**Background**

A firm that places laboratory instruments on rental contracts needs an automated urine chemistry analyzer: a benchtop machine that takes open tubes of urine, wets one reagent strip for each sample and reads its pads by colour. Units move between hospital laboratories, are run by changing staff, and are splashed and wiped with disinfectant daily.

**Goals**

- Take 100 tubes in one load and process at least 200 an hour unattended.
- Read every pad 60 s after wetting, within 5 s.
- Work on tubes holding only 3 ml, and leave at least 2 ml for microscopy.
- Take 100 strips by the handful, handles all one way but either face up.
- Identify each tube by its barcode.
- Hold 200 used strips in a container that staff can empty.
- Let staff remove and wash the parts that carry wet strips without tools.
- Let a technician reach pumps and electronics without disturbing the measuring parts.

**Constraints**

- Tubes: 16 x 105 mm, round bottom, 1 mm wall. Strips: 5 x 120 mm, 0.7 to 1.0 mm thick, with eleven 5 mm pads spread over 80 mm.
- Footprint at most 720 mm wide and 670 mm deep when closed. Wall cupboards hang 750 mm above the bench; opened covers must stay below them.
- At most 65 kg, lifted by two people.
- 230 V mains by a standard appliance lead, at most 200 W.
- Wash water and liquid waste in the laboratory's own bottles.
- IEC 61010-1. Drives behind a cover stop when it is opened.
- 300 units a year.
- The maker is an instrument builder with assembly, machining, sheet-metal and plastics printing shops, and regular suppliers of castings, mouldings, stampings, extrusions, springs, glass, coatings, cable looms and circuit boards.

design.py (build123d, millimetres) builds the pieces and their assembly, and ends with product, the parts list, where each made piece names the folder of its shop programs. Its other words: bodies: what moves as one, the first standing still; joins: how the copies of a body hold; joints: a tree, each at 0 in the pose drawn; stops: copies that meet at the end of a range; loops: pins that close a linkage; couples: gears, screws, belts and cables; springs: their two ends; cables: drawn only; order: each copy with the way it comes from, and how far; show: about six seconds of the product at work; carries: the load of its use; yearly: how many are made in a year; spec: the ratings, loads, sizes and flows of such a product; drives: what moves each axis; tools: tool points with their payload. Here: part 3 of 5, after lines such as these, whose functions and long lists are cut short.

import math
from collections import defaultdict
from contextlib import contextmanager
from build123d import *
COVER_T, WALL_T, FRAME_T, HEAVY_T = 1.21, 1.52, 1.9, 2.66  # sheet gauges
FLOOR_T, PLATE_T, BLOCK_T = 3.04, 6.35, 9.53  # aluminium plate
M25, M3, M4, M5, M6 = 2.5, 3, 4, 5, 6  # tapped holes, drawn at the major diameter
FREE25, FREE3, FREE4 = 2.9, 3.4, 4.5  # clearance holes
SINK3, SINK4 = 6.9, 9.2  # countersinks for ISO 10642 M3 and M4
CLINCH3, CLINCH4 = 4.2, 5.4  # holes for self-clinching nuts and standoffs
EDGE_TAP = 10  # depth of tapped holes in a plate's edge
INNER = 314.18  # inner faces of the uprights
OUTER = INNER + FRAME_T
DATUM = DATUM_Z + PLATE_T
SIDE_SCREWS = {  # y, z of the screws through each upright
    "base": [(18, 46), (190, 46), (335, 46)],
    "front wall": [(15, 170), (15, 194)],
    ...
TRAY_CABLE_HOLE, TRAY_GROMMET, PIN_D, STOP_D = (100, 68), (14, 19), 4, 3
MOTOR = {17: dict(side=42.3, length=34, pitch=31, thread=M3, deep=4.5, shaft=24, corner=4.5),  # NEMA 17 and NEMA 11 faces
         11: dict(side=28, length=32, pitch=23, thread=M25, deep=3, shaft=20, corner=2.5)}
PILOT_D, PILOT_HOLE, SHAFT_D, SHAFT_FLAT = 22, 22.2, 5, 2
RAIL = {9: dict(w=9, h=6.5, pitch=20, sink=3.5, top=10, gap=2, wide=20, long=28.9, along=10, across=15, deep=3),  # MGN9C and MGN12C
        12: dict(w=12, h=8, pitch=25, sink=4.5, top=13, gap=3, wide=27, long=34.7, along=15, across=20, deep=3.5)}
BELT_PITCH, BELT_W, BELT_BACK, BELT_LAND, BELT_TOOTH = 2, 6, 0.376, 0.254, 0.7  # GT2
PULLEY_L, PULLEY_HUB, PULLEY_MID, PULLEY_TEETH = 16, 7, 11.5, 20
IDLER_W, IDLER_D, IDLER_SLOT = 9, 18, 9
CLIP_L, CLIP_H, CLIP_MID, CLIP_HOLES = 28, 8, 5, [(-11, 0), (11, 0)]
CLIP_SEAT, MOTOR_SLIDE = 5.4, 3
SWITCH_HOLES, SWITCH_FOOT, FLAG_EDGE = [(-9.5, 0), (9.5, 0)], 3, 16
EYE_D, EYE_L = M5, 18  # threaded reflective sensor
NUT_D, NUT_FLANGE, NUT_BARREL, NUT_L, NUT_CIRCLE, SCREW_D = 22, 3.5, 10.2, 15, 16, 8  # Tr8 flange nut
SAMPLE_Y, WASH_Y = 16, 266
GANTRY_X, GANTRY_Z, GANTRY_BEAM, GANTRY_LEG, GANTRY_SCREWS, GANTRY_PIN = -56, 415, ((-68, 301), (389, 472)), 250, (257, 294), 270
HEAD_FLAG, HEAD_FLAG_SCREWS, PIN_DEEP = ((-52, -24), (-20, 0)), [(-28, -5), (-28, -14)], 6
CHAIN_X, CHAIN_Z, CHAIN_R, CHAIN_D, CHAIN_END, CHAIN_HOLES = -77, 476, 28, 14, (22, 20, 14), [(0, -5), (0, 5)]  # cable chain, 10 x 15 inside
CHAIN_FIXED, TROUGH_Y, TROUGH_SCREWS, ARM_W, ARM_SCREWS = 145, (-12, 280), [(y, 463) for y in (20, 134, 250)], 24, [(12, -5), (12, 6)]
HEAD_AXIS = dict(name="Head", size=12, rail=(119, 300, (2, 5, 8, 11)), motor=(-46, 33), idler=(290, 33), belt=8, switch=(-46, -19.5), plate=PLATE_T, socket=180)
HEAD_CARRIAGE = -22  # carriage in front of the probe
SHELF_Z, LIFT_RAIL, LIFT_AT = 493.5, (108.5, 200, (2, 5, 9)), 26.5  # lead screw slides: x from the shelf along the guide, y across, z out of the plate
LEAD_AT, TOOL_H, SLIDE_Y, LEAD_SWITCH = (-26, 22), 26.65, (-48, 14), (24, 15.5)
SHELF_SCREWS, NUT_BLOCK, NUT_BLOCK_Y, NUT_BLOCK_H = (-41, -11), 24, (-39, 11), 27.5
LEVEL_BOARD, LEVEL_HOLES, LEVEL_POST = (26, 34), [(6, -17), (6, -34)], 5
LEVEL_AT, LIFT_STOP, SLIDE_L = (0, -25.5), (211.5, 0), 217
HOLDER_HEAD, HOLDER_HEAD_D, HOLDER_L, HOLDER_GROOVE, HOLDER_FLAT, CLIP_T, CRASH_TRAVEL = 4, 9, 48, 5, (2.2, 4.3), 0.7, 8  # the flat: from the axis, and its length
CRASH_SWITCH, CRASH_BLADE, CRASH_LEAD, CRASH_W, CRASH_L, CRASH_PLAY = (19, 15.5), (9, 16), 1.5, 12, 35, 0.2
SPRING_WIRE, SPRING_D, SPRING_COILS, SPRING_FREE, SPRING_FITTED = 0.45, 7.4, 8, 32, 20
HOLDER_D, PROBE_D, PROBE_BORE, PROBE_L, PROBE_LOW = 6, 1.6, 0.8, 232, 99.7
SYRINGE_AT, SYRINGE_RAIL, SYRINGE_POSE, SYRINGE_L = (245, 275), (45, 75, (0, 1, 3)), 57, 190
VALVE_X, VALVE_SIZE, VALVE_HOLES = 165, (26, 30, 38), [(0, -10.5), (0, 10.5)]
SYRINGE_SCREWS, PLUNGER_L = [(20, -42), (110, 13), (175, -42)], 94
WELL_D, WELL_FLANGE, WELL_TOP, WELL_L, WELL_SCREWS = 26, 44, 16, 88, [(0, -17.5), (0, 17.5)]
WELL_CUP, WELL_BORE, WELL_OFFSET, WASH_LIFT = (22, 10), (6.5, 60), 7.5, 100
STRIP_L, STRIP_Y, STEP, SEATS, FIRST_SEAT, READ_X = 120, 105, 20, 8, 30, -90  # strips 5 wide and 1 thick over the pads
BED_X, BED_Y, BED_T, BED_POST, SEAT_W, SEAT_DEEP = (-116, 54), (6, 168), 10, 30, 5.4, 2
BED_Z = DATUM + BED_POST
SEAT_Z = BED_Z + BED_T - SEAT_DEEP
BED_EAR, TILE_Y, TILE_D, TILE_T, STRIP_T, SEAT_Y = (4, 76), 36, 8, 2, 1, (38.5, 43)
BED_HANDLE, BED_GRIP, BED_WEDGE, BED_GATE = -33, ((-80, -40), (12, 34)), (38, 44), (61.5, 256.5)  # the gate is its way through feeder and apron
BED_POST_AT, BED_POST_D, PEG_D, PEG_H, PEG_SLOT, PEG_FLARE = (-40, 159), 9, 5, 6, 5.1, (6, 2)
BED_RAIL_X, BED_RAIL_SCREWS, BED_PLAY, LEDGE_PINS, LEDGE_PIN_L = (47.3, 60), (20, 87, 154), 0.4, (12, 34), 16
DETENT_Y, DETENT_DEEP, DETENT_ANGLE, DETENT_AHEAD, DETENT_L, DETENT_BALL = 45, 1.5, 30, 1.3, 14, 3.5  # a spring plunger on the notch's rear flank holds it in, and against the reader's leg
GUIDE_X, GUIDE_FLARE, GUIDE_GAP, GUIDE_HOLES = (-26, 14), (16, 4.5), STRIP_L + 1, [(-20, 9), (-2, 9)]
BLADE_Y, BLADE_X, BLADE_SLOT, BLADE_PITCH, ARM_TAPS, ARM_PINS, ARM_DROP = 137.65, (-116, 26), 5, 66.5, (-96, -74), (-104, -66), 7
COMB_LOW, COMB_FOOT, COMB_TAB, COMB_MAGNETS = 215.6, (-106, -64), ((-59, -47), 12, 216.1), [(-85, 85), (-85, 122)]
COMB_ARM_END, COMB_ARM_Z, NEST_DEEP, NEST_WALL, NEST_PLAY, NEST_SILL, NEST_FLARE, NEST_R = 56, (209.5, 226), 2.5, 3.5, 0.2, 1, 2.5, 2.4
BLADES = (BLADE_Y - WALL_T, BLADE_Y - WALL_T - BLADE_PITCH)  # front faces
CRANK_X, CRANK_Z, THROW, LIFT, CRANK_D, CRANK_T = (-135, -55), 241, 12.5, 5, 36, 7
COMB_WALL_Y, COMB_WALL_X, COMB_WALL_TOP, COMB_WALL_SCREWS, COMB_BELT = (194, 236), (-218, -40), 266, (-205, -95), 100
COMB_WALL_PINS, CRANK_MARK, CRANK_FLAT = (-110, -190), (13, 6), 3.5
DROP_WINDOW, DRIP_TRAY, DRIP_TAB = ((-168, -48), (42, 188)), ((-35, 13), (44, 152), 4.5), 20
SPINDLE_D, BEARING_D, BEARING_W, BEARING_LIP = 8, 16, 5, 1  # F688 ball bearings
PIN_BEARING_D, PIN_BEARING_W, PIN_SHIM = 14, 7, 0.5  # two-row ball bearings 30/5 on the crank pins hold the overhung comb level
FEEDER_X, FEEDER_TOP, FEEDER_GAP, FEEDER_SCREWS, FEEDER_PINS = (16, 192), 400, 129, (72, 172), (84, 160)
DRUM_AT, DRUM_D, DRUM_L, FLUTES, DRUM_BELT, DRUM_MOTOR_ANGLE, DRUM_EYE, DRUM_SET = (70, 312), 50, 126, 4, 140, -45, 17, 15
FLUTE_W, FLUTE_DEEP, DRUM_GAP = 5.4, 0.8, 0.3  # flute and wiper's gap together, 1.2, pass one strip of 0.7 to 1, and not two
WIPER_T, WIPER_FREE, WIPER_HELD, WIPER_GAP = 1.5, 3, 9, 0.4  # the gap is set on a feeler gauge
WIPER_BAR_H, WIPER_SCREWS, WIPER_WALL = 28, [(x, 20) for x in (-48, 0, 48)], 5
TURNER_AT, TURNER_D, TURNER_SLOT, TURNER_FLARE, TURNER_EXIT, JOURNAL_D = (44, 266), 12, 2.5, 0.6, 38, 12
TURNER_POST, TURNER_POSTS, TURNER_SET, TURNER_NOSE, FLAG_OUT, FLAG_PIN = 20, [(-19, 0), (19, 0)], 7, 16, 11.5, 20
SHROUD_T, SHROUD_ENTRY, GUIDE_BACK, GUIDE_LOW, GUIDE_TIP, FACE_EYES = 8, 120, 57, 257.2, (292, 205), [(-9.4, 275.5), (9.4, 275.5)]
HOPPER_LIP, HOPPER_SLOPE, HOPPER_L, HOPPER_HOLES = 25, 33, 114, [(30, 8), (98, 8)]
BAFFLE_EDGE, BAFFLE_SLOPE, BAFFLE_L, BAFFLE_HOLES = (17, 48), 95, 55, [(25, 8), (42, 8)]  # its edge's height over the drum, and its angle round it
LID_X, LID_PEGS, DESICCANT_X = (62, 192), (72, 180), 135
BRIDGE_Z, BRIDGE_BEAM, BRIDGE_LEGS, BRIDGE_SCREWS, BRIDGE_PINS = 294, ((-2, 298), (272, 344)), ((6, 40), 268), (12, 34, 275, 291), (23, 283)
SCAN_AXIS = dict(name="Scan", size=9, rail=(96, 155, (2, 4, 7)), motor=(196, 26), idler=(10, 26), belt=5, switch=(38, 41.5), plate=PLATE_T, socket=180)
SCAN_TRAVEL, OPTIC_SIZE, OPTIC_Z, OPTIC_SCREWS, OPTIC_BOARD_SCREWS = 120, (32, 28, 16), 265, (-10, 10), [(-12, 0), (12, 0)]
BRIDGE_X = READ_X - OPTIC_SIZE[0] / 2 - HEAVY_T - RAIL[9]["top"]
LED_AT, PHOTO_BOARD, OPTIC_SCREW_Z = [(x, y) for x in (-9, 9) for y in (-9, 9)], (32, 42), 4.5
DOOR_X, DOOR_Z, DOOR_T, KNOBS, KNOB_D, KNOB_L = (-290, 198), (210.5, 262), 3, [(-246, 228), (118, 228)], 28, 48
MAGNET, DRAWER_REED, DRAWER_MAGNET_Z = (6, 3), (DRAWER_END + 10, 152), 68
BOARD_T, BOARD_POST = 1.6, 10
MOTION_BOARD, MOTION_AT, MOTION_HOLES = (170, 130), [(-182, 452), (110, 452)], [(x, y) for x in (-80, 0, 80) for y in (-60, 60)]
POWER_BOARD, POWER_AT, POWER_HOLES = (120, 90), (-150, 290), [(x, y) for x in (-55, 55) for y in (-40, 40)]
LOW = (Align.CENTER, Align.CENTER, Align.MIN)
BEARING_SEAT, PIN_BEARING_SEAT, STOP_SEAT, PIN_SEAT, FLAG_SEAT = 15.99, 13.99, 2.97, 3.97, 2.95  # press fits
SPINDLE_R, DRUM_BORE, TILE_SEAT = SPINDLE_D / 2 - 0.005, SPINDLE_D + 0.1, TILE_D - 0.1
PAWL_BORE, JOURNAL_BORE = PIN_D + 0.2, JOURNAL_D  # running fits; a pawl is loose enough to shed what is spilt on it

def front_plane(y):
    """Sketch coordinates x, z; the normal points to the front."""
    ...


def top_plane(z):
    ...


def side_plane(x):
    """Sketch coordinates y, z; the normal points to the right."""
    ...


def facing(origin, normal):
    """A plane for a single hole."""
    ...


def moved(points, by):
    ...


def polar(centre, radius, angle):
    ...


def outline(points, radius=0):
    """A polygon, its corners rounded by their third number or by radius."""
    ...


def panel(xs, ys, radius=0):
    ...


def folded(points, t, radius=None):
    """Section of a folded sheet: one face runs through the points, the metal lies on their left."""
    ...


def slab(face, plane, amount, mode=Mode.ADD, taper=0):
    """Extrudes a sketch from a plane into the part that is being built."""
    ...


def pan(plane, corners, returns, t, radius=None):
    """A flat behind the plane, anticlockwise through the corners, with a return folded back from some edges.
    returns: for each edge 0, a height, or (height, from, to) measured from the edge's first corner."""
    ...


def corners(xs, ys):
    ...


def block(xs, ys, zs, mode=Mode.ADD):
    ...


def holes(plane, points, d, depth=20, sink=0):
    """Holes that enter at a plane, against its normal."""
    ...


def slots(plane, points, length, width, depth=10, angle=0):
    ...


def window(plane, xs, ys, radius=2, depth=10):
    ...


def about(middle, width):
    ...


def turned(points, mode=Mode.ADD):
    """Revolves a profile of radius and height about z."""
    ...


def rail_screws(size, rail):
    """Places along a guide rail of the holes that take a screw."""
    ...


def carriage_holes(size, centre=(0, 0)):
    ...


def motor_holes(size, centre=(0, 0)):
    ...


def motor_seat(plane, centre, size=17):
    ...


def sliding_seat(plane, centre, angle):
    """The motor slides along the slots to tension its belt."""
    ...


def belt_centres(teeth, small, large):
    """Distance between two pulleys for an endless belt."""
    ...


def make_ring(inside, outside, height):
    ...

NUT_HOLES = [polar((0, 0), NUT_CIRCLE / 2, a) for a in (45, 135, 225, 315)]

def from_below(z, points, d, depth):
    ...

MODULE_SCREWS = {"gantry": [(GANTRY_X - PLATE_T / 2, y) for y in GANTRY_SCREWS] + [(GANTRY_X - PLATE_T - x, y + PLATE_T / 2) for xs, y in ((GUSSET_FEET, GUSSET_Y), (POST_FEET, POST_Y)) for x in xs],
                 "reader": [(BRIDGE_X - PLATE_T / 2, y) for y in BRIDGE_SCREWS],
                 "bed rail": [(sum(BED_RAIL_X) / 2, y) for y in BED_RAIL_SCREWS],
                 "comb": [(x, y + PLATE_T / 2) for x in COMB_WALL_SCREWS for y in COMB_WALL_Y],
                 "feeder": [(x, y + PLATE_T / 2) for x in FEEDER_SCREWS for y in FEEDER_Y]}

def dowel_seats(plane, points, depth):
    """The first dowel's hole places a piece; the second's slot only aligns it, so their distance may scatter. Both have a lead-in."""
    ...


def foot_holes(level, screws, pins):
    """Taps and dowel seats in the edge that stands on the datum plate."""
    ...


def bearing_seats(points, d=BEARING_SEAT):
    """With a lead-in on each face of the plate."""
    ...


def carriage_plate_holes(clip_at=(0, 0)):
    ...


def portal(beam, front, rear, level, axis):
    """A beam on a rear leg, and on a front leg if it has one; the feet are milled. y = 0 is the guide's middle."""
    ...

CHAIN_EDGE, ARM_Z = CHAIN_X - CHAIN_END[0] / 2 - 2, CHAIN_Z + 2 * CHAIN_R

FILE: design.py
def make_chain_trough():
    back = GANTRY_X - PLATE_T
    with BuildPart() as trough:
        slab(folded([(back, CHAIN_Z - 20), (back, CHAIN_Z), (CHAIN_EDGE, CHAIN_Z), (CHAIN_EDGE, CHAIN_Z + 12)], FRAME_T), front_plane(TROUGH_Y[1]), TROUGH_Y[1] - TROUGH_Y[0])
        holes(side_plane(back), TROUGH_SCREWS, FREE3, FRAME_T)
        holes(top_plane(CHAIN_Z), moved(CHAIN_HOLES, (CHAIN_X, CHAIN_FIXED)), M3, FRAME_T)
    return trough.part


def make_chain_arm():
    back = GANTRY_X + RAIL[12]["top"]
    with BuildPart() as arm:
        slab(folded([(back, CHAIN_Z), (back, ARM_Z), (CHAIN_EDGE, ARM_Z)], FRAME_T), front_plane(SAMPLE_Y + ARM_W / 2), ARM_W)
        holes(side_plane(back), [(SAMPLE_Y + y, SHELF_Z - x) for x, y in ARM_SCREWS], FREE3, FRAME_T)
        holes(top_plane(ARM_Z), moved(CHAIN_HOLES, (CHAIN_X, SAMPLE_Y)), M3, FRAME_T)
    return arm.part


def lead_plate(length, rail, widened):
    """Back plate of a lead screw slide, with the taps for shelf, guide and home switch; the edge under the shelf is milled square."""
    (a, b), edge = SLIDE_Y, LEAD_SWITCH[1] + 5
    slab(outline([(0, a), (length, a, 3), (length, b, 3), (46, b, 3), (39, edge, 3), (0, edge)] if widened else [(0, a), (length, a, 4), (length, edge, 4), (0, edge)]), Plane.XY, -PLATE_T)
    holes(Plane.XY, rail_screws(9, rail) + moved(SWITCH_HOLES, LEAD_SWITCH), M3)
    for y in SHELF_SCREWS:
        holes(facing((0, y, -PLATE_T / 2), (-1, 0, 0)), [(0, 0)], M3, EDGE_TAP)


def on_slide(points):
    """Points of the gantry, as the head's slide plate has them."""
    return [(SHELF_Z - GANTRY_Z - y, x - SAMPLE_Y) for x, y in points]


HEAD_AT = SAMPLE_Y + HEAD_CARRIAGE


def make_slide_plate():
    with BuildPart() as plate:
        lead_plate(SLIDE_L, LIFT_RAIL, True)
        holes(Plane.XY, ARM_SCREWS + [LIFT_STOP], M3)
        holes(Plane.XY, on_slide(carriage_holes(12, (HEAD_AT, 0)) + HEAD_FLAG_SCREWS), FREE3)
        holes(Plane.XY, on_slide(moved(CLIP_HOLES, (HEAD_AT, HEAD_AXIS["motor"][1]))), M3)
    return plate.part


def make_syringe_plate():
    with BuildPart() as plate:
        lead_plate(SYRINGE_L, SYRINGE_RAIL, False)
        holes(Plane.XY, moved(VALVE_HOLES, (VALVE_X, 0)), M3)
        holes(Plane.XY, SYRINGE_SCREWS, FREE3)
    return plate.part


def make_head_flag():
    with BuildPart() as flag:
        slab(panel(*HEAD_FLAG, 1), Plane.XY, -FRAME_T)
        holes(Plane.XY, HEAD_FLAG_SCREWS, M3)
    return flag.part


def make_motor_shelf():
    """Its origin is on the lead screw; x runs across the guide and y out of the back plate."""
    y, h = LEAD_AT
    with BuildPart() as shelf:
        slab(panel((-21, 21), (-h - PLATE_T, 21), 2), Plane.XY, -PLATE_T)
        motor_seat(Plane.XY, (0, 0))
        holes(Plane.XY, [(s - y, -h - PLATE_T / 2) for s in SHELF_SCREWS], FREE3)
    return shelf.part


def make_nut_block():
    low, high, end = RAIL[9]["top"], RAIL[9]["top"] + NUT_BLOCK_H, side_plane(NUT_BLOCK / 2)
    with BuildPart() as slider:
        (a, b), fin = NUT_BLOCK_Y, low + FRAME_T
        slab(outline([(a, low), (FLAG_EDGE, low), (FLAG_EDGE, fin), (b, fin), (b, high), (a, high)]), end, -NUT_BLOCK)  # with the home flag
        holes(end, [LEAD_AT], NUT_BARREL + 0.2, NUT_BLOCK)
        holes(end, [(0, TOOL_H)], HOLDER_D, NUT_BLOCK)
        for y, z in moved(NUT_HOLES, LEAD_AT):
            holes(facing((-NUT_BLOCK / 2, y, z), (-1, 0, 0)), [(0, 0)], M3, 7)
        holes(top_plane(high), carriage_holes(9), FREE3, NUT_BLOCK_H)
        holes(top_plane(high), [(0, 0)], M3, high - TOOL_H)
        holes(top_plane(high), LEVEL_HOLES, M3, 6)
    return slider.part


HOLDER_R, HOLDER_GRIP = HOLDER_D / 2 - 0.02, PROBE_D / 2 + 0.025
SPRING_SEAT = -NUT_BLOCK - SPRING_FITTED
CLIP_FACE, BLOCK_FACE = SPRING_SEAT - COVER_T, RAIL[9]["top"] + NUT_BLOCK_H  # the crash flag lies between spring and clip
HOLDER_PROFILE = [(1.5, HOLDER_HEAD), (HOLDER_HEAD_D / 2, HOLDER_HEAD), (HOLDER_HEAD_D / 2, 0), (HOLDER_R, 0), (HOLDER_R, CLIP_FACE + 0.05), (HOLDER_GROOVE / 2, CLIP_FACE + 0.05),
                  (HOLDER_GROOVE / 2, CLIP_FACE - CLIP_T - 0.05), (HOLDER_R, CLIP_FACE - CLIP_T - 0.05), (HOLDER_R, 0.5 - HOLDER_L), (HOLDER_R - 0.5, -HOLDER_L), (HOLDER_GRIP, -HOLDER_L),
                  (HOLDER_GRIP, -31.4), (1.5, -31)]


def make_probe_holder():
    """Insulates the probe, which is bonded into its lower end with epoxy, and slides in the nut block; z = 0 is the underside of its head."""
    with BuildPart() as holder:
        turned(HOLDER_PROFILE)
        block(about(0, HOLDER_D), (HOLDER_FLAT[0], HOLDER_D), (-HOLDER_L, HOLDER_FLAT[1] - HOLDER_L), Mode.SUBTRACT)  # keys the crash flag
    return holder.part


def make_probe_spring():
    return make_ring(SPRING_D - 2 * SPRING_WIRE, SPRING_D, SPRING_FITTED)


def make_crash_bracket():
    """Lies between the heads of the nut block's screws. Its tab ends the holder's travel, and its wing carries the crash switch."""
    top, tab, (x, y) = BLOCK_FACE + FRAME_T, -NUT_BLOCK / 2 - HOLDER_HEAD - CRASH_TRAVEL - FRAME_T, CRASH_SWITCH
    with BuildPart() as bracket:
        slab(folded([(x, top), (tab, top), (tab, TOOL_H + 2)], FRAME_T), front_plane(CRASH_W / 2), CRASH_W)
        slab(panel((x - 13.5, CRASH_L), (-CRASH_W / 2, y + 4.5), 2), top_plane(top), -FRAME_T)
        for side in (-1, 1):
            window(top_plane(top), (-8.5, 8.5), about(side * 7.7, 6.2), 1, FRAME_T)
        holes(top_plane(top), [(0, 0)], FREE3, FRAME_T)
        holes(top_plane(top), moved(SWITCH_HOLES, CRASH_SWITCH), M3, FRAME_T)
    return bracket.part

def make_crash_flag():
    """Its foot sits on the probe holder's flat, and the crash bracket keeps both from turning; the blade stays in the switch's beam to the end of the travel."""
    (a, b), seat, half = CRASH_BLADE, NUT_BLOCK / 2 + SPRING_FITTED, CRASH_W / 2
    blade, low = BLOCK_FACE - FLAG_OUT + COVER_T / 2, TOOL_H - 9
    with BuildPart() as flag:
        slab(outline([(-half, low, 1), (a, low), (a, low + 4), (half + 1, low + 4, 0.5), (half + 1, BLOCK_FACE - CRASH_PLAY, 0.5), (-half, BLOCK_FACE - CRASH_PLAY, 0.5)]), side_plane(seat), COVER_T)
        slab(folded([(seat + COVER_T, low), (seat + COVER_T, blade), (CRASH_SWITCH[0] + CRASH_LEAD, blade)], COVER_T), front_plane(b), b - a)
        with BuildSketch() as keyed:
            with Locations((0, TOOL_H)):
                Circle(HOLDER_D / 2 + 0.1)
            add(panel((HOLDER_FLAT[0] + 0.1, HOLDER_D), about(TOOL_H, HOLDER_D)), mode=Mode.SUBTRACT)
        slab(keyed.sketch, side_plane(seat), COVER_T, Mode.SUBTRACT)
    return flag.part


def make_probe():
    with BuildPart() as probe:
        Cylinder(PROBE_D / 2, PROBE_L, align=LOW)
        Cylinder(PROBE_BORE / 2, PROBE_L, align=LOW, mode=Mode.SUBTRACT)
    return probe.part


WELL_R, WELL_LOW, WELL_FLOOR = WELL_D / 2, WELL_TOP - WELL_L, WELL_TOP - WELL_CUP[1]
WELL_PROFILE = [(WELL_CUP[0] / 2, WELL_TOP), (WELL_R, WELL_TOP), (WELL_R, 4), (WELL_FLANGE / 2, 4), (WELL_FLANGE / 2, 0), (WELL_R, 0), (WELL_R, WELL_LOW + 14), (2.5, WELL_LOW + 14), (2.5, WELL_LOW + 1),
                (2, WELL_LOW), (1.25, WELL_LOW), (1.25, WELL_LOW + 22), (2.5, WELL_LOW + 22.75), (2.5, WELL_FLOOR), (WELL_CUP[0] / 2, WELL_FLOOR)]


def make_wash_well():
    """Water from the probe rises round it in the blind well, runs over into the cup, and is drawn off through the drain in the middle."""
    with BuildPart() as well:
        turned(WELL_PROFILE)
        holes(top_plane(WELL_FLOOR), [(0, -WELL_OFFSET)], *WELL_BORE)
        holes(top_plane(4), WELL_SCREWS, FREE3, 4)
    return well.part


# ================================================================ strip transport and reader
SEATS_X = [FIRST_SEAT - STEP * k for k in range(SEATS)]
COMB_MOTOR_X = CRANK_X[0] - belt_centres(COMB_BELT, PULLEY_TEETH, 3 * PULLEY_TEETH)
COMB_EYE = (CRANK_X[1], CRANK_Z + 14)
PIN_Z = CRANK_Z - THROW
ARM_HOLES, ARM_DOWELS = ([(x, PIN_Z - ARM_DROP) for x in xs] for xs in (ARM_TAPS, ARM_PINS))
CARRIER_Y = COMB_WALL_Y[0] - BEARING_LIP - 1 - CRANK_T - PIN_SHIM - PIN_BEARING_W  # its front is flush with its bearings


EAR_Y, SEAT_R, SEAT_L = about(STRIP_Y, 2 * BED_EAR[1]), 3.3, 146
NOTCH_MID, NOTCH_HALF = DETENT_Y - DETENT_AHEAD, DETENT_DEEP / math.tan(math.radians(DETENT_ANGLE))
BED_OUTLINE = [(BRIDGE_X, BED_Y[0], 2), (BED_HANDLE, BED_Y[0], 3), (BED_HANDLE, EAR_Y[0], 3), (BED_X[1], EAR_Y[0], 3),
               (BED_X[1], NOTCH_MID - NOTCH_HALF), (BED_X[1] - DETENT_DEEP, NOTCH_MID, 3), (BED_X[1], NOTCH_MID + NOTCH_HALF), (BED_X[1], BED_Y[1], 3),
               (BED_EAR[0], BED_Y[1], 4), (BED_EAR[0], EAR_Y[1], 3), (GUIDE_X[0], EAR_Y[1], 3), (GUIDE_X[0], BED_Y[1], 4), (BED_X[0], BED_Y[1], 2), (BED_X[0], BED_WEDGE[1], 4), (BRIDGE_X, BED_WEDGE[0], 3)]
# A seat's flanks of 45 degrees centre a strip that is set down up to 2.2 off. The last is open to the drop, where the blades' ends push the strip off.
SEATS_CUT = [(about(x, SEAT_W), about(SEAT_Y[x < BED_EAR[0]] + SEAT_L / 2, SEAT_L)) for x in [*SEATS_X, SEATS_X[-1] - 3, SEATS_X[-1] - 6]]
GUIDE_SEATS = [((GUIDE_X[0] - 4, GUIDE_X[1] + 4), about(STRIP_Y + side * (GUIDE_GAP / 2 + 11), 22)) for side in (-1, 1)]
GUIDE_TAPS = [(x, STRIP_Y + side * (GUIDE_GAP / 2 + y)) for side in (-1, 1) for x, y in GUIDE_HOLES]
TILE_DEEP = SEAT_DEEP - STRIP_T + TILE_T  # the tile's face is level with the pads
BLADE_SLOTS, SLOT_L = [(BED_X[0], y + WALL_T / 2) for y in BLADES], 2 * (BLADE_X[1] + THROW + 3 - BED_X[0])


def seat_floor(xs, ys):
    with BuildSketch() as seat:
        with Locations((sum(xs) / 2, sum(ys) / 2)):
            SlotOverall(SEAT_L, SEAT_W, rotation=90)
    return seat.sketch.face()


def peg_slot():
    """Open to the rear, with a flared mouth."""
    (x, y), (run, flare), half = BED_POST_AT, PEG_FLARE, PEG_SLOT / 2
    side = [(half, y - PEG_D / 2, half - 0.05), (half, BED_Y[1] - run), (half + flare, BED_Y[1]), (half + flare, BED_Y[1] + run)]
    return outline([(x + u, *rest) for u, *rest in side] + [(x - u, *rest) for u, *rest in side[::-1]])


def make_strip_bed():
    with BuildPart() as bed:
        top = top_plane(BED_T)
        slab(outline(BED_OUTLINE), Plane.XY, BED_T)
        for xs, ys in SEATS_CUT:
            slab(seat_floor(xs, ys), top_plane(BED_T - SEAT_DEEP), SEAT_DEEP, Mode.SUBTRACT, taper=-45)
        for xs, ys in GUIDE_SEATS:
            window(top, xs, ys, SEAT_R, SEAT_DEEP)
        holes(top, GUIDE_TAPS, FREE3)
        slots(top, BLADE_SLOTS, SLOT_L, BLADE_SLOT)
        holes(top, [(READ_X, TILE_Y)], TILE_SEAT, TILE_DEEP)
        window(top, *BED_GRIP, 6, BED_T)  # takes two fingers
        slab(peg_slot(), top, -BED_T, Mode.SUBTRACT)
    return bed.part


def make_bed_rail():
    with BuildPart() as rail:
        block(BED_RAIL_X, BED_Y, (DATUM, BED_Z + BED_T))
        block((BED_RAIL_X[0], BED_X[1] + BED_PLAY), BED_Y, (BED_Z, BED_Z + BED_T), Mode.SUBTRACT)
        holes(side_plane(BED_RAIL_X[1]), [(DETENT_Y, BED_Z + BED_T / 2)], M6)
        from_below(DATUM, MODULE_SCREWS["bed rail"], M3, EDGE_TAP)
    return rail.part


BED_POST_PROFILE = [(0, -6), (PIN_D / 2 - 0.4, -6), (PIN_D / 2, -5.4), (PIN_D / 2, 0), (BED_POST_D / 2, 0), (BED_POST_D / 2, BED_POST - 1), (BED_POST_D / 2 - 1, BED_POST), (PEG_D / 2, BED_POST),
                    (PEG_D / 2, BED_POST + PEG_H - 0.8), (PEG_D / 2 - 0.8, BED_POST + PEG_H), (0, BED_POST + PEG_H)]


def make_bed_post():
    with BuildPart() as post:
        turned(BED_POST_PROFILE)
    return post.part


def make_strip_guide():
    """One of two, which bring a strip into line along its length before it is dosed; y = 0 is the guiding face."""
    (a, b), (run, flare), width = GUIDE_X, GUIDE_FLARE, BED_EAR[1] - GUIDE_GAP / 2
    with BuildPart() as guide:
        slab(outline([(a, 0, 1), (b - run, 0, 10), (b, flare, 1), (b, width, 2), (a, width, 2)]), Plane.XY, PLATE_T)
        holes(top_plane(PLATE_T), GUIDE_HOLES, M3)
    return guide.part


def make_comb_blade():
    """Both blades are folded from one sheet of magnetic stainless steel. Its foot lies in the comb arm's nest, and it is drawn out by its tab."""
    floor, low, knee = SEAT_Z + LIFT - 2 * THROW, DATUM + 6.5, COMB_LOW + 8
    notches = [p for x in SEATS_X[:-1] for p in ((x - STEP / 2 + 5, floor + 2), (x - STEP / 2 + 3, floor), (x - STEP / 2 - 3, floor), (x - STEP / 2 - 5, floor + 2))]
    (a, b), (c, d), ((e, f), tip, level), back = BLADE_X, COMB_FOOT, COMB_TAB, BLADES[1] + WALL_T
    with BuildPart() as comb:
        slab(folded([(BLADES[1], knee), (BLADES[1], COMB_LOW), (BLADE_Y, COMB_LOW), (BLADE_Y, knee)], WALL_T), side_plane(c), d - c)
        for y in BLADES:
            slab(outline([(a, floor + 2), (a, low, 2), (b, low, 2), (b, floor + 2), *notches]), front_plane(y), -WALL_T)
        slab(folded([(tip, level), (back, level), (back, knee)], WALL_T), side_plane(e), f - e)
        holes(top_plane(level + WALL_T), [((e + f) / 2, tip + 7)], 6)  # gives a fingertip grip
    return comb.part


NEST_X, NEST_Y = (COMB_FOOT[0] - NEST_PLAY, COMB_FOOT[1] + NEST_PLAY), (BLADES[1], BLADE_Y)
COMB_ARM_X, NEST_RIM, SILL_Z, SILL_RAMP = (NEST_X[0] - NEST_WALL, NEST_X[1] + NEST_WALL), COMB_LOW + NEST_DEEP, COMB_LOW + NEST_SILL, 2
NEST_MOUTH = [(NEST_X[0] - NEST_FLARE, COMB_ARM_END), (NEST_X[1] + NEST_FLARE, COMB_ARM_END), (NEST_X[1], NEST_Y[0]), (NEST_X[0], NEST_Y[0])]
MAGNET_SEAT = (MAGNET[0] + 0.1, MAGNET[1] + 0.05)


def make_comb_arm():
    """The nest's floor and the face that is dowelled to the carrier are milled in one set-up. The comb rides in over the sill, and two magnets hold it down."""
    (a, b), (low, high) = COMB_ARM_X, COMB_ARM_Z
    with BuildPart() as arm:
        block(COMB_ARM_X, (COMB_ARM_END, CARRIER_Y), (low, NEST_RIM))
        block(COMB_ARM_X, (CARRIER_Y - PLATE_T, CARRIER_Y), (low, high))
        block(NEST_X, NEST_Y, (COMB_LOW, NEST_RIM), Mode.SUBTRACT)
        holes(top_plane(NEST_RIM), corners(NEST_X, NEST_Y), 2 * NEST_R, NEST_DEEP)  # free the foot's corners
        slab(outline(NEST_MOUTH), top_plane(NEST_RIM), SILL_Z - NEST_RIM, Mode.SUBTRACT)
        slab(outline([(COMB_ARM_END, SILL_Z - SILL_RAMP), (COMB_ARM_END + SILL_RAMP + NEST_RIM - SILL_Z, NEST_RIM), (COMB_ARM_END, NEST_RIM)]), side_plane(a), b - a, Mode.SUBTRACT)
        holes(top_plane(COMB_LOW), COMB_MAGNETS, *MAGNET_SEAT)
        holes(front_plane(CARRIER_Y - PLATE_T), ARM_HOLES, FREE3)
        dowel_seats(Plane((0, CARRIER_Y, 0), x_dir=(1, 0, 0), z_dir=(0, 1, 0)), [(x, -z) for x, z in ARM_DOWELS], PLATE_T)
    return arm.part


def make_comb_carrier():
    (a, b), (c, d), low, r = CRANK_X, COMB_ARM_X, COMB_ARM_Z[0], 12
    with BuildPart() as carrier:
        slab(outline([(a - r, PIN_Z - r, 8), (c, PIN_Z - r, 1), (c, low, 3), (d, low, 3), (d, PIN_Z - r, 1), (b + r, PIN_Z - r, 8), (b + r, PIN_Z + r, 8), (a - r, PIN_Z + r, 8)]), Plane.XY, -PLATE_T)
        bearing_seats([(x, PIN_Z) for x in CRANK_X], PIN_BEARING_SEAT)
        holes(Plane.XY, ARM_HOLES, M3)
        holes(Plane.XY, ARM_DOWELS, STOP_SEAT)
    return carrier.part


def make_comb_wall():
    (a, b) = COMB_WALL_X
    with BuildPart() as wall:
        slab(outline([(a, DATUM), (b, DATUM), (b, COMB_WALL_TOP, 4), (a, COMB_WALL_TOP, 4)]), Plane.XY, -PLATE_T)
        bearing_seats([(x, CRANK_Z) for x in CRANK_X])
        holes(Plane.XY, [COMB_EYE], EYE_D)
        sliding_seat(Plane.XY, (COMB_MOTOR_X, CRANK_Z), 0)
        foot_holes(DATUM, COMB_WALL_SCREWS, COMB_WALL_PINS)
    return wall.part


CRANK_PROFILE = [(SPINDLE_D / 2, 0), (5.25, 0), (5.25, 1), (CRANK_D / 2, 1), (CRANK_D / 2, CRANK_T + 1), (SPINDLE_D / 2, CRANK_T + 1)]


def make_crank():
    """The boss at z = 0 bears on the bearing's inner ring; the pin lies on -x, and the open hole is the home mark."""
    with BuildPart() as crank:
        turned(CRANK_PROFILE)
        holes(top_plane(CRANK_T + 1), [(-THROW, 0)], M5)
        holes(top_plane(CRANK_T + 1), [(0, CRANK_MARK[0])], CRANK_MARK[1])
        holes(side_plane(CRANK_D / 2), [(0, 1 + CRANK_T / 2)], M3, CRANK_D / 2)
    return crank.part


def spindle_profile(length):
    """A shaft with a head below z = 0, for two ball bearings."""
    return [(0, -2), (5, -2), (5, 0), (SPINDLE_R, 0), (SPINDLE_R, length - 0.5), (SPINDLE_R - 0.5, length), (0, length)]


CRANK_SHAFT_L = COMB_WALL_Y[1] + PLATE_T - COMB_WALL_Y[0] + 2 * BEARING_LIP + CRANK_T + 0.5
DRUM_SHAFT_L = FEEDER_GAP + 2 * PLATE_T + 2 * BEARING_LIP + 0.5 + PULLEY_L


def make_crank_shaft():
    with BuildPart() as shaft:
        turned(spindle_profile(CRANK_SHAFT_L))
        block((CRANK_FLAT, SPINDLE_D), about(0, SPINDLE_D), (CRANK_SHAFT_L - CRANK_T, CRANK_SHAFT_L), Mode.SUBTRACT)  # for the crank's set screw
    return shaft.part


def make_drum_shaft():
    with BuildPart() as shaft:
        turned(spindle_profile(DRUM_SHAFT_L))
    return shaft.part


DRIP_T = 1


def drip_body(inset):
    xs, ys, height = DRIP_TRAY
    with BuildPart() as dish:
        slab(panel(about(0, xs[1] - xs[0] - 12 - 1.2 * inset), about(0, ys[1] - ys[0] - 12 - 1.2 * inset), 8 - 0.6 * inset), top_plane(inset), height - inset, taper=-30)
    return dish.part


def make_drip_tray():
    xs, ys, height = DRIP_TRAY
    with BuildPart() as dish:
        add(drip_body(0))
        slab(panel(about(0, xs[1] - xs[0]), about(-DRIP_TAB / 2, ys[1] - ys[0] + DRIP_TAB)), top_plane(height), -DRIP_T)  # the rim's front is the tab to pull it by
        add(drip_body(DRIP_T), mode=Mode.SUBTRACT)
    return dish.part


LEDGE_HOLES = [(y, BED_Z - PIN_D / 2 - BRIDGE_Z) for y in LEDGE_PINS]


def make_reader_bridge():
    with BuildPart() as bridge:
        portal(BRIDGE_BEAM, *BRIDGE_LEGS, BRIDGE_Z, SCAN_AXIS)
        foot_holes(DATUM - BRIDGE_Z, BRIDGE_SCREWS, BRIDGE_PINS)
        holes(Plane.XY, LEDGE_HOLES, PIN_SEAT)
    return bridge.part


OPTIC_MID = OPTIC_Z + OPTIC_SCREW_Z - BRIDGE_Z


def make_scan_plate():
    with BuildPart() as plate:
        slab(panel(about(0, CLIP_L), (OPTIC_Z - BRIDGE_Z, SCAN_AXIS["switch"][1] + 0.5), 2), top_plane(RAIL[9]["top"]), HEAVY_T)
        carriage_plate_holes((0, SCAN_AXIS["motor"][1]))
        holes(top_plane(RAIL[9]["top"] + HEAVY_T), [(x, OPTIC_MID) for x in OPTIC_SCREWS], FREE3)
    return plate.part


LENS_D, LENS_T, LENS_SEAT, LENS_TUBE, CHAMBER = 5, 2, (5.1, 5), 8, (22, 10)
LED_BORE, SIGHT_BORE, FIELD_STOP, DIODE_ROOM = (6, 7), (4, 13.5), 1.6, (9, 1.5)


def make_optical_block():
    length, _, height = OPTIC_SIZE
    with BuildPart() as optic:
        Box(*OPTIC_SIZE, align=LOW)
        top = top_plane(height)
        turned(corners((LENS_TUBE / 2, CHAMBER[0] / 2), (0, CHAMBER[1])), Mode.SUBTRACT)
        holes(top, LED_AT, *LED_BORE)
        from_below(0, [(0, 0)], *LENS_SEAT)
        from_below(0, [(0, 0)], *SIGHT_BORE)
        holes(top, [(0, 0)], FIELD_STOP, height)
        holes(top, [(0, 0)], *DIODE_ROOM)
        holes(top, OPTIC_BOARD_SCREWS, M3, 4.2)
        for y in OPTIC_SCREWS:
            holes(facing((-length / 2, y, OPTIC_SCREW_Z), (-1, 0, 0)), [(0, 0)], M3, 6)
    return optic.part


# ================================================================ strip feeder
DRUM_CENTRES = belt_centres(DRUM_BELT, PULLEY_TEETH, 4 * PULLEY_TEETH)
DRUM_MOTOR_AT = polar(DRUM_AT, DRUM_CENTRES, DRUM_MOTOR_ANGLE)
DRUM_R, CHUTE_X, WIPER_ROOT = DRUM_D / 2, about(TURNER_AT[0], TURNER_SLOT), DRUM_AT[1] + DRUM_D / 2 + WIPER_GAP + WIPER_FREE
SHROUD_R, WIPER_SEAT = DRUM_AT[0] - CHUTE_X[0], DRUM_AT[0] - WIPER_T / 2 - HEAVY_T
# The pile lies between the hopper's floor and the baffle, on the drum's rising side, where a second strip slides back by its own weight.
HOPPER_WALLS = {"Hopper": (polar(DRUM_AT, DRUM_R + DRUM_GAP, HOPPER_LIP), HOPPER_SLOPE, -1, HOPPER_HOLES), "Baffle": (polar(DRUM_AT, DRUM_R + BAFFLE_EDGE[0], BAFFLE_EDGE[1]), BAFFLE_SLOPE, 1, BAFFLE_HOLES)}
HOPPER_SCREWS = [polar(polar(start, s, angle), n, angle + side * 90) for start, angle, side, points in HOPPER_WALLS.values() for s, n in points]
SHROUD_SCREWS, GUIDE_PLATE_SCREWS = [(CHUTE_X[0] - SHROUD_T / 2, 288), polar(DRUM_AT, SHROUD_R + SHROUD_T / 2, 135)], [(GUIDE_BACK - 5.5, 288), (GUIDE_BACK - 3.5, 261)]
SPACER_SCREWS = SHROUD_SCREWS + GUIDE_PLATE_SCREWS  # shroud and guide plate, faced to length, space the side plates; countersunk heads place them
TURNER_SWITCH = moved([TURNER_AT], (0, 14))[0]


def feeder_side(toe, pins):
    a, b = FEEDER_X
    slab(outline([*toe, (b, DATUM), (b, FEEDER_TOP, 3), (LID_X[0] - 8, FEEDER_TOP, 3), (a, DRUM_AT[1] + 20, 10)]), Plane.XY, -PLATE_T)
    bearing_seats([DRUM_AT])
    holes(Plane.XY, HOPPER_SCREWS, FREE3)
    foot_holes(DATUM, FEEDER_SCREWS, pins)
    for x in LID_PEGS:
        holes(facing((x, FEEDER_TOP, -PLATE_T / 2), (0, 1, 0)), [(0, 0)], M3, EDGE_TAP)


def make_feeder_front():
    with BuildPart() as plate:
        feeder_side([(FEEDER_X[0], BED_GATE[1], 1), (*BED_GATE, 2), (BED_GATE[0], DATUM)], FEEDER_PINS)
        holes(Plane.XY, SPACER_SCREWS, FREE3, sink=SINK3)
        window(Plane.XY, (92, 176), (234, 292), 8)
        holes(Plane.XY, [TURNER_AT], JOURNAL_BORE)
        holes(Plane.XY, [polar(DRUM_AT, DRUM_EYE, 0)], EYE_D)
        holes(Plane.XY, moved(SWITCH_HOLES, TURNER_SWITCH), M3)
    return plate.part


def make_feeder_rear():
    with BuildPart() as plate:
        feeder_side([(FEEDER_X[0], DATUM)], [])
        holes(Plane.YX.offset(PLATE_T), [(z, x) for x, z in SPACER_SCREWS], FREE3, sink=SINK3)
        holes(Plane.XY, [TURNER_AT], TURNER_D + 0.5)
        holes(Plane.XY, moved(TURNER_POSTS, TURNER_AT), M3)
        sliding_seat(Plane.XY, DRUM_MOTOR_AT, DRUM_MOTOR_ANGLE)
    return plate.part


def make_drum():
    """Each flute pushes one strip with its square ledge, and lets it slide out over its bevelled front. The hole in the end face is the home mark."""
    r, floor, half = DRUM_R, DRUM_R - FLUTE_DEEP, FLUTE_W / 2
    with BuildPart() as drum:
        Cylinder(r, DRUM_L, align=LOW)
        holes(top_plane(DRUM_L), [(0, 0)], DRUM_BORE, DRUM_L)
        for k in range(FLUTES):
            slab(outline([(floor, -half), (floor + 2, -half), (floor + 2, half + 2), (floor, half)]), Plane.XY.rotated((0, 0, 360 / FLUTES * k)), DRUM_L, Mode.SUBTRACT)
        holes(top_plane(DRUM_L), [(0, -DRUM_EYE)], 5, 5)
        seat = facing((*polar((0, 0), r, -45), DRUM_L - DRUM_SET), (1, -1, 0))
        holes(seat, [(0, 0)], 5, 10)
        holes(seat, [(0, 0)], M4, r)
    return drum.part


TURNER_R, TURNER_HUB = TURNER_D / 2 - 0.04, PLATE_T + TURNER_POST + HEAVY_T - 3
TURNER_L, TURNER_FLAG = (TURNER_HUB + FEEDER_GAP + PLATE_T + length for length in (TURNER_NOSE, FLAG_OUT))
TURNER_CUT = about(TURNER_HUB + FEEDER_GAP / 2, FEEDER_GAP + TURNER_SLOT + 1)
TURNER_PROFILE = [(SHAFT_D / 2 + 0.01, 0), (TURNER_R, 0), (TURNER_R, TURNER_L - 0.5), (TURNER_R - 0.5, TURNER_L), (0, TURNER_L), (0, 18), (SHAFT_D / 2 + 0.01, 18)]
FLARE_ROOT = math.sqrt(TURNER_R ** 2 - (TURNER_SLOT / 2 + TURNER_FLARE) ** 2) - TURNER_FLARE


def make_turner():
    """Lying across, it holds a strip before the face sensors; upright, it takes it into its slot. A short turn to the exit lets the strip out as it is,
    and a long turn the other way lets it out turned over. The motor's shaft enters at z = 0."""
    with BuildSketch() as slot:
        SlotOverall(TURNER_CUT[1] - TURNER_CUT[0], TURNER_SLOT)
    with BuildPart() as rotor:
        turned(TURNER_PROFILE)
        for side in (-1, 1):
            mouth = Plane((side * FLARE_ROOT, 0, sum(TURNER_CUT) / 2), x_dir=(0, 0, 1), z_dir=(side, 0, 0))
            slab(slot.sketch.face(), mouth, -TURNER_R, Mode.SUBTRACT)
            slab(slot.sketch.face(), mouth, 2, Mode.SUBTRACT, taper=-45)
        holes(facing((-TURNER_R, 0, TURNER_SET), (-1, 0, 0)), [(0, 0)], M3, TURNER_R)
        holes(facing((-TURNER_R, 0, TURNER_FLAG), (-1, 0, 0)), [(0, 0)], FLAG_SEAT, TURNER_D)
    return rotor.part


def make_turner_mount():
    with BuildPart() as mount:
        slab(panel(about(0, 47), about(0, 32), 3), Plane.XY, HEAVY_T)
        motor_seat(top_plane(HEAVY_T), (0, 0), 11)
        holes(top_plane(HEAVY_T), TURNER_POSTS, FREE3)
    return mount.part


def strip_way():
    """What shroud and guide plate leave free, in the sketch that is being built: the chute, the turner's housing and the exit."""
    add(panel(CHUTE_X, (TURNER_AT[1], DRUM_AT[1])), mode=Mode.SUBTRACT)
    with Locations(TURNER_AT):
        Circle(TURNER_D / 2 + DRUM_GAP, mode=Mode.SUBTRACT)
        Rectangle(20, TURNER_SLOT, 180 + TURNER_EXIT, (Align.MIN, Align.CENTER), Mode.SUBTRACT)


def end_taps(points):
    for side in (-1, 1):
        for y, z in points:
            holes(facing((side * FEEDER_GAP / 2, y, z), (side, 0, 0)), [(0, 0)], M3, EDGE_TAP)


def shroud_section():
    z, outside, back = DRUM_AT[1], CHUTE_X[0] - SHROUD_T, WIPER_SEAT - WIPER_WALL
    with BuildSketch() as section:
        with Locations(DRUM_AT):
            Circle(SHROUD_R + SHROUD_T)
        add(panel((0, WIPER_SEAT), (z, FEEDER_TOP)), mode=Mode.INTERSECT)
        add(outline([(outside, z), (outside, polar(TURNER_AT, (TURNER_AT[0] - outside) / math.cos(math.radians(TURNER_EXIT)), 180 + TURNER_EXIT)[1]), TURNER_AT, (TURNER_AT[0], z)]))
        add(outline([(back, WIPER_ROOT), (WIPER_SEAT, WIPER_ROOT), (WIPER_SEAT, FEEDER_TOP - 0.5, 1), (back, FEEDER_TOP - 0.5, 1)]))
        with Locations(DRUM_AT):
            Circle(SHROUD_R, mode=Mode.SUBTRACT)
        add(outline([DRUM_AT, (WIPER_SEAT, WIPER_ROOT + 1), polar(DRUM_AT, SHROUD_R, SHROUD_ENTRY)]), mode=Mode.SUBTRACT)
        strip_way()
        fillet(section.vertices().sort_by(Axis.Y)[0], 0.4)
    return section.sketch.face()


def make_shroud():
    """Carries the wiper bar, keeps the strip flat on the drum, and is the chute's left wall; x runs along the strips."""
    with BuildPart() as shroud:
        slab(shroud_section(), side_plane(-FEEDER_GAP / 2), FEEDER_GAP)
        end_taps(SHROUD_SCREWS)
        holes(front_plane(WIPER_SEAT - WIPER_WALL), moved(WIPER_SCREWS, (0, WIPER_ROOT)), FREE4, WIPER_WALL)  # let the bar be set 0.75 up or down
    return shroud.part


def guide_section():
    toe = polar(TURNER_AT, (TURNER_AT[1] - GUIDE_LOW) / math.sin(math.radians(TURNER_EXIT)), 180 + TURNER_EXIT)
    with BuildSketch() as section:
        add(outline([toe, (GUIDE_BACK, GUIDE_LOW, 1), (GUIDE_BACK, DRUM_AT[1]), polar(DRUM_AT, DRUM_R + DRUM_GAP, GUIDE_TIP[1]), (CHUTE_X[1], GUIDE_TIP[0]), (CHUTE_X[1], TURNER_AT[1]), TURNER_AT]))
        with Locations(DRUM_AT):
            Circle(DRUM_R + DRUM_GAP, mode=Mode.SUBTRACT)
        strip_way()
        fillet([section.vertices().sort_by(Axis.X)[0], section.vertices().sort_by(Axis.Y)[-1]], 0.4)
    return section.sketch.face()


def make_guide_plate():
    """The chute's right wall, the turner's floor, and the ramp down to the first seat; x runs along the strips."""
    with BuildPart() as plate:
        slab(guide_section(), side_plane(-FEEDER_GAP / 2), FEEDER_GAP)
        end_taps(GUIDE_PLATE_SCREWS)
        for x, z in FACE_EYES:
            holes(facing((x, GUIDE_BACK, z), (0, 1, 0)), [(0, 0)], EYE_D, GUIDE_BACK - TURNER_AT[0])
    return plate.part


def make_wiper():
    with BuildPart() as wiper:
        Box(DRUM_L, WIPER_T, WIPER_FREE + WIPER_HELD)
    return wiper.part


def make_wiper_bar():
    """Backs the wiper, which is bonded to it, down to its free lip."""
    with BuildPart() as bar:
        slab(panel(about(0, DRUM_L), (0, WIPER_BAR_H), 1), Plane.XY, HEAVY_T)
        holes(top_plane(HEAVY_T), WIPER_SCREWS, M3)
    return bar.part


def hopper_wall(length, points, roof):
    """x runs up from its lower edge; the strips lie on the face at z = 0."""
    start, end = points[0][0] - 8, length - 6
    with BuildPart() as wall:
        pan(Plane.XY, corners((0, length), about(0, FEEDER_GAP)), [(14, start, end), roof and (roof, 6, FEEDER_GAP - 6), (14, length - end, length - start), 0], WALL_T)
        for y in (-FEEDER_GAP / 2, FEEDER_GAP / 2 - WALL_T):
            holes(front_plane(y), [(s, -n) for s, n in points], CLINCH3, WALL_T)
    return wall.part


def make_hopper():
    """Its end is folded up to the lid."""
    rise = FEEDER_TOP - 0.5 - polar(HOPPER_WALLS["Hopper"][0], HOPPER_L, HOPPER_SLOPE)[1]
    with BuildPart() as hopper:
        add(hopper_wall(HOPPER_L - 2, HOPPER_HOLES, 0))
        slab(folded([polar((HOPPER_L, 0), rise, 90 - HOPPER_SLOPE), (HOPPER_L, 0), (HOPPER_L - 3, 0)], WALL_T), front_plane(FEEDER_GAP / 2 - 2 * WALL_T), FEEDER_GAP - 4 * WALL_T)
    return hopper.part


def make_baffle():
    return hopper_wall(BAFFLE_L, BAFFLE_HOLES, 26)


LID_HOLES = [(x, s * (FEEDER_GAP + PLATE_T) / 2) for x in LID_PEGS for s in (-1, 1)]


def make_hopper_lid():
    with BuildPart() as lid:
        slab(panel(LID_X, about(0, FEEDER_GAP + 2 * PLATE_T + 8), 4), Plane.XY, DOOR_T)
        holes(top_plane(DOOR_T), LID_HOLES, 6)  # over the screw heads that place it
        holes(top_plane(DOOR_T), [(DESICCANT_X, 0)], 24.2)
    return lid.part


# ================================================================ circuit boards
def bare_board(size, points):
    slab(panel(about(0, size[0]), about(0, size[1]), 2), Plane.XY, BOARD_T)
    holes(top_plane(BOARD_T), points, 3.2)


def make_motion_board():
    with BuildPart() as board:
        bare_board(MOTION_BOARD, MOTION_HOLES)
    return board.part


def make_power_board():
    with BuildPart() as board:
        bare_board(POWER_BOARD, POWER_HOLES)
    return board.part


def make_photometer_board():
    with BuildPart() as board:
        bare_board(PHOTO_BOARD, OPTIC_BOARD_SCREWS)
    return board.part


LEVEL_BOARD_HOLES = moved(LEVEL_HOLES, (-LEVEL_AT[0], -LEVEL_AT[1]))


def make_level_board():
    with BuildPart() as board:
        bare_board(LEVEL_BOARD, LEVEL_BOARD_HOLES)
    return board.part


# ================================================================ where each copy goes, in the order of assembly
PLACES, BODIES = defaultdict(list), defaultdict(list, frame=[])
ORDER, JOINS, JOINTS, COUPLES, LOOPS, STOPS, SPRINGS, DRIVES, SCREWS = [], [], [], [], [], [], [], [], {}
OPEN_STEPS, HOME, OVER = [ORDER], Location(), Rot(180, 0, 0)
UP, DOWN, LEFT, RIGHT, FORE, AFT = (0, 0, 1), (0, 0, -1), (-1, 0, 0), (1, 0, 0), (0, -1, 0), (0, 1, 0)
MOTOR_PORTS, SENSOR_PORTS = {}, {}


def point(frame, x=0, y=0, z=0):
    return [round(v, 3) for v in (frame * Pos(x, y, z)).position]


def toward(frame, x=0, y=0, z=1):
    return [round(v, 5) for v in (frame * Pos(x, y, z)).position - frame.position]


def together(items, way=UP, travel=40, **words):
    """One step of the assembly: (piece, place, body) for each copy. Gives the copies' names."""
    names = []
    for piece, place, body in items:
        PLACES[piece].append(place)
        names.append(f"{piece}-{len(PLACES[piece])}")
        BODIES[body].append(names[-1])
    OPEN_STEPS[-1].append({"put": names, **(words or ({"from": list(way), "travel": travel} if OPEN_STEPS[-1] else {}))})
    return names


def put(piece, place=HOME, way=UP, travel=40, body="frame", **words):
    return together([(piece, place, body)], way, travel, **words)[0]


def several(piece, frame, points, way=None, travel=40, body="frame", z=0):
    return together([(piece, frame * Pos(x, y, z), body) for x, y in points], way or toward(frame), travel)


def screws(kind, d, length, frame, points, z=0, behind=False, body="frame"):
    """Screws whose heads bear at z of the frame, on its +z side unless behind."""
    piece = f"{kind} screw M{d}x{length}"
    SCREWS[piece] = (f"{kind} screw", d, length)
    return together([(piece, frame * Pos(x, y, z) * (OVER if behind else HOME), body) for x, y in points], toward(frame, z=-1 if behind else 1), length + 3)


@contextmanager
def group(name, way=UP, travel=60, **words):
    """What is put inside is built aside first."""
    OPEN_STEPS.append([])
    yield
    steps = OPEN_STEPS.pop()
    OPEN_STEPS[-1] += [{"group": name, "steps": steps}, {"put": ["@" + name], **(words or {"from": list(way), "travel": travel})}]


def join(kind, other, *copies):
    JOINS.extend([copy, other, kind] for copy in copies)

def joint(name, kind, frame, on="frame", axis=(0, 0, 1), **words):
    JOINTS.append({"name": name, "type": kind, "on": on, "moves": name, "at": point(frame), "axis": toward(frame, *axis), **words})


def clinch(sheet, d, frame, points, z=0, behind=False, body="frame"):
    """Clinch nuts whose bodies stand on z of the frame, on its +z side unless behind."""
    nuts = [(f"Clinch nut M{d}", frame * Pos(x, y, z) * (OVER if behind else HOME), body) for x, y in points]
    join("press", sheet, *together(nuts, toward(frame, z=-1 if behind else 1), 5))


def side_nuts(sheet, name, t):
    for side in (-1, 1):
        clinch(sheet, M3, side_plane(side * (INNER - t)).location, SIDE_SCREWS[name], behind=side > 0)


def earth_stud(sheet, place):
    """Pressed in from the far face of the sheet at z = 0; the tag lies on bare metal."""
    join("press", sheet, put("Earth stud", place, toward(place, z=-1), 15))
    put("Earth tag", place * Pos(0, 0, WALL_T), toward(place), 12)
    put("Toothed washer", place * Pos(0, 0, WALL_T + 0.8), toward(place), 12)
    put("Lock nut M4", place * Pos(0, 0, WALL_T + 1.3), toward(place), 12)


def through_uprights(name, d):
    for side in (-1, 1):
        screws("Button", d, 6 if d == M3 else 8, side_plane(side * OUTER).location, SIDE_SCREWS[name], behind=side < 0)


def stepper(name, face, size=17, plate=PLATE_T, on="frame", socket=0, unit=None, slotted=False):
    """A motor whose flange lies on z = 0 of face, screwed through a plate; its rotor is the body name."""
    case, rotor = (f"{unit} motor", f"{unit} screw") if unit else (f"Motor {size}", f"Motor {size} shaft")
    place = face * Rot(0, 0, socket)
    pair = together([(case, place, on), (rotor, face, name)], toward(face, z=-1), {"Lift": 210, "Syringe": 110}.get(unit, 30))
    if size == 11:
        screws("Button", M25, 5, face, motor_holes(size), plate)
    elif slotted:
        several("Washer M3", face, motor_holes(size), travel=10, z=plate)
        screws("Cap", M3, 10, face, motor_holes(size), plate + 0.5)
    else:
        screws("Cap", M3, 10 if plate == PLATE_T else 6, face, motor_holes(size), plate, body=on)
    joint(name, "hinge", face, on)
    at = (0, MOTOR[size]["side"] / 2 + 0.6, 5 - MOTOR[size]["length"])
    MOTOR_PORTS[name] = on, point(place, *at)
    return pair


def set_screw(frame, radius, z, body, d=M3, length=4):
    """Radial, on the +x side of the frame; its tip bears at the radius."""
    return screws("Set", d, length, frame * Pos(radius + length, 0, z) * Rot(0, 90, 0), [(0, 0)], body=body)[0]


def pulley(teeth, bore, frame, body, way):
    wheel = put(f"Pulley {teeth}T bore {bore}", frame, way, 30, body)
    set_screw(frame, SHAFT_FLAT if bore == SHAFT_D else SPINDLE_R, PULLEY_HUB / 2, body, length=5)
    return wheel


def guide(name, size, frame, rail, plate, on, body, at):
    """A ball guide whose carriage stands at x = at of the frame."""
    pair = together([(f"{name} rail", frame * Pos(rail[0], 0, 0), on), (f"{name} carriage", frame * Pos(at, 0, 0), body)], toward(frame), 20)
    r = RAIL[size]
    screws("Cap", M3, 8 if plate == PLATE_T else 6, frame, rail_screws(size, rail), r["h"] - r["sink"], body=on)
    return pair


def home_switch(name, frame, at, plate, on="frame", way=None):
    """Its slot opens toward the guide."""
    place = frame * Pos(*at) * Rot(0, 0, 180 * (at[1] > 0))
    put("Home switch", place, way or toward(frame), 25, on)
    screws("Button", M3, 8 if plate == PLATE_T else 5, place, SWITCH_HOLES, SWITCH_FOOT, body=on)
    SENSOR_PORTS[name] = on, point(place, 0, 0, 18)


def eye(name, place, back, on="frame", piece="Reflective sensor"):
    """Its lock nut bears on the wall so far behind the lens."""
    put(piece, place, toward(place), 25, on)
    put("Sensor nut", place * Pos(0, 0, back) * Rot(0, 0, 30), toward(place), 20, on)
    SENSOR_PORTS[name] = on, point(place, 0, 0, EYE_L)


def end_stops(frame, points, on="frame"):
    """They keep a carriage on its rail if it overruns."""
    several("Spacer 3x5", frame, points, travel=10, body=on)
    screws("Cap", M3, 10, frame, points, LEVEL_POST, body=on)


def chain_end(y, z, on):
    put("Chain end", Pos(CHAIN_X, y, z), UP, 20, on)
    screws("Button", M3, 5, Pos(CHAIN_X, y, z), CHAIN_HOLES, 2, body=on)


@contextmanager
def belt_axis(name, axis, frame, at, stroke, newtons, speed):
    """Motor, pulleys, guide and home switch on a plate; inside, the carriage gets its plate and clip; then the belt goes on."""
    out, plate, level = toward(frame), axis["plate"], axis["belt"]
    motor_at, idler_at, rotor, wheel = frame * Pos(*axis["motor"]), frame * Pos(*axis["idler"]), name + " motor", name + " idler"
    guide(axis["name"], axis["size"], frame, axis["rail"], plate, "frame", name, at)
    motor = stepper(rotor, motor_at * Pos(0, 0, -plate) * Rot(0, 0, 90), plate=plate, socket=axis["socket"])
    hub = Pos(0, 0, level - PULLEY_MID) if level > PULLEY_MID else Pos(0, 0, level + PULLEY_MID) * OVER
    driver = pulley(PULLEY_TEETH, SHAFT_D, motor_at * Rot(0, 0, 90) * hub, rotor, out)
    post = IDLER_POSTS[axis["name"]]
    put(f"Spacer 4x{post}", idler_at, out, 20)
    idler = together([("Idler sleeve", idler_at * Pos(0, 0, post), "frame"), ("Idler", idler_at * Pos(0, 0, post), wheel)], out, 20)[1]
    screws("Cap", M4, 30 if post > 10 else 25 if post > 1 else 20, idler_at, [(0, 0)], post + IDLER_W)
    put("Nut M4", idler_at * Pos(0, 0, -plate) * OVER, toward(frame, z=-1), 12)
    home_switch(name, frame, axis["switch"], plate)
    yield frame * Pos(at, 0, 0)
    belt = put(f"{axis['name']} belt", motor_at * Pos(0, 0, level) * Rot(0, 0, 180 * (axis["idler"] < axis["motor"])), in_place="wound")
    joint(name, "slide", frame * Pos(at, 0, RAIL[axis["size"]]["top"]), axis=(1, 0, 0), range=stroke)
    joint(wheel, "hinge", idler_at)
    COUPLES.append({"follows": rotor, "drive": name, "ratio": -360 / (PULLEY_TEETH * BELT_PITCH), "between": [driver, f"Belt clip-{len(PLACES['Belt clip'])}"], "belt": belt})
    COUPLES.append({"follows": wheel, "drive": rotor, "between": [idler, driver], "belt": belt})
    DRIVES.append({"joint": name, "by": motor, "rated": newtons, "peak": 26, "speed": speed})


def belt_clip(place, body, **way_in):
    put("Belt clip", place, toward(place), 20, body, **way_in)
    screws("Button", M3, 8 if body in ("feed", "discharge", "index", "scan") else 10, place, CLIP_HOLES, CLIP_SEAT, body=body)
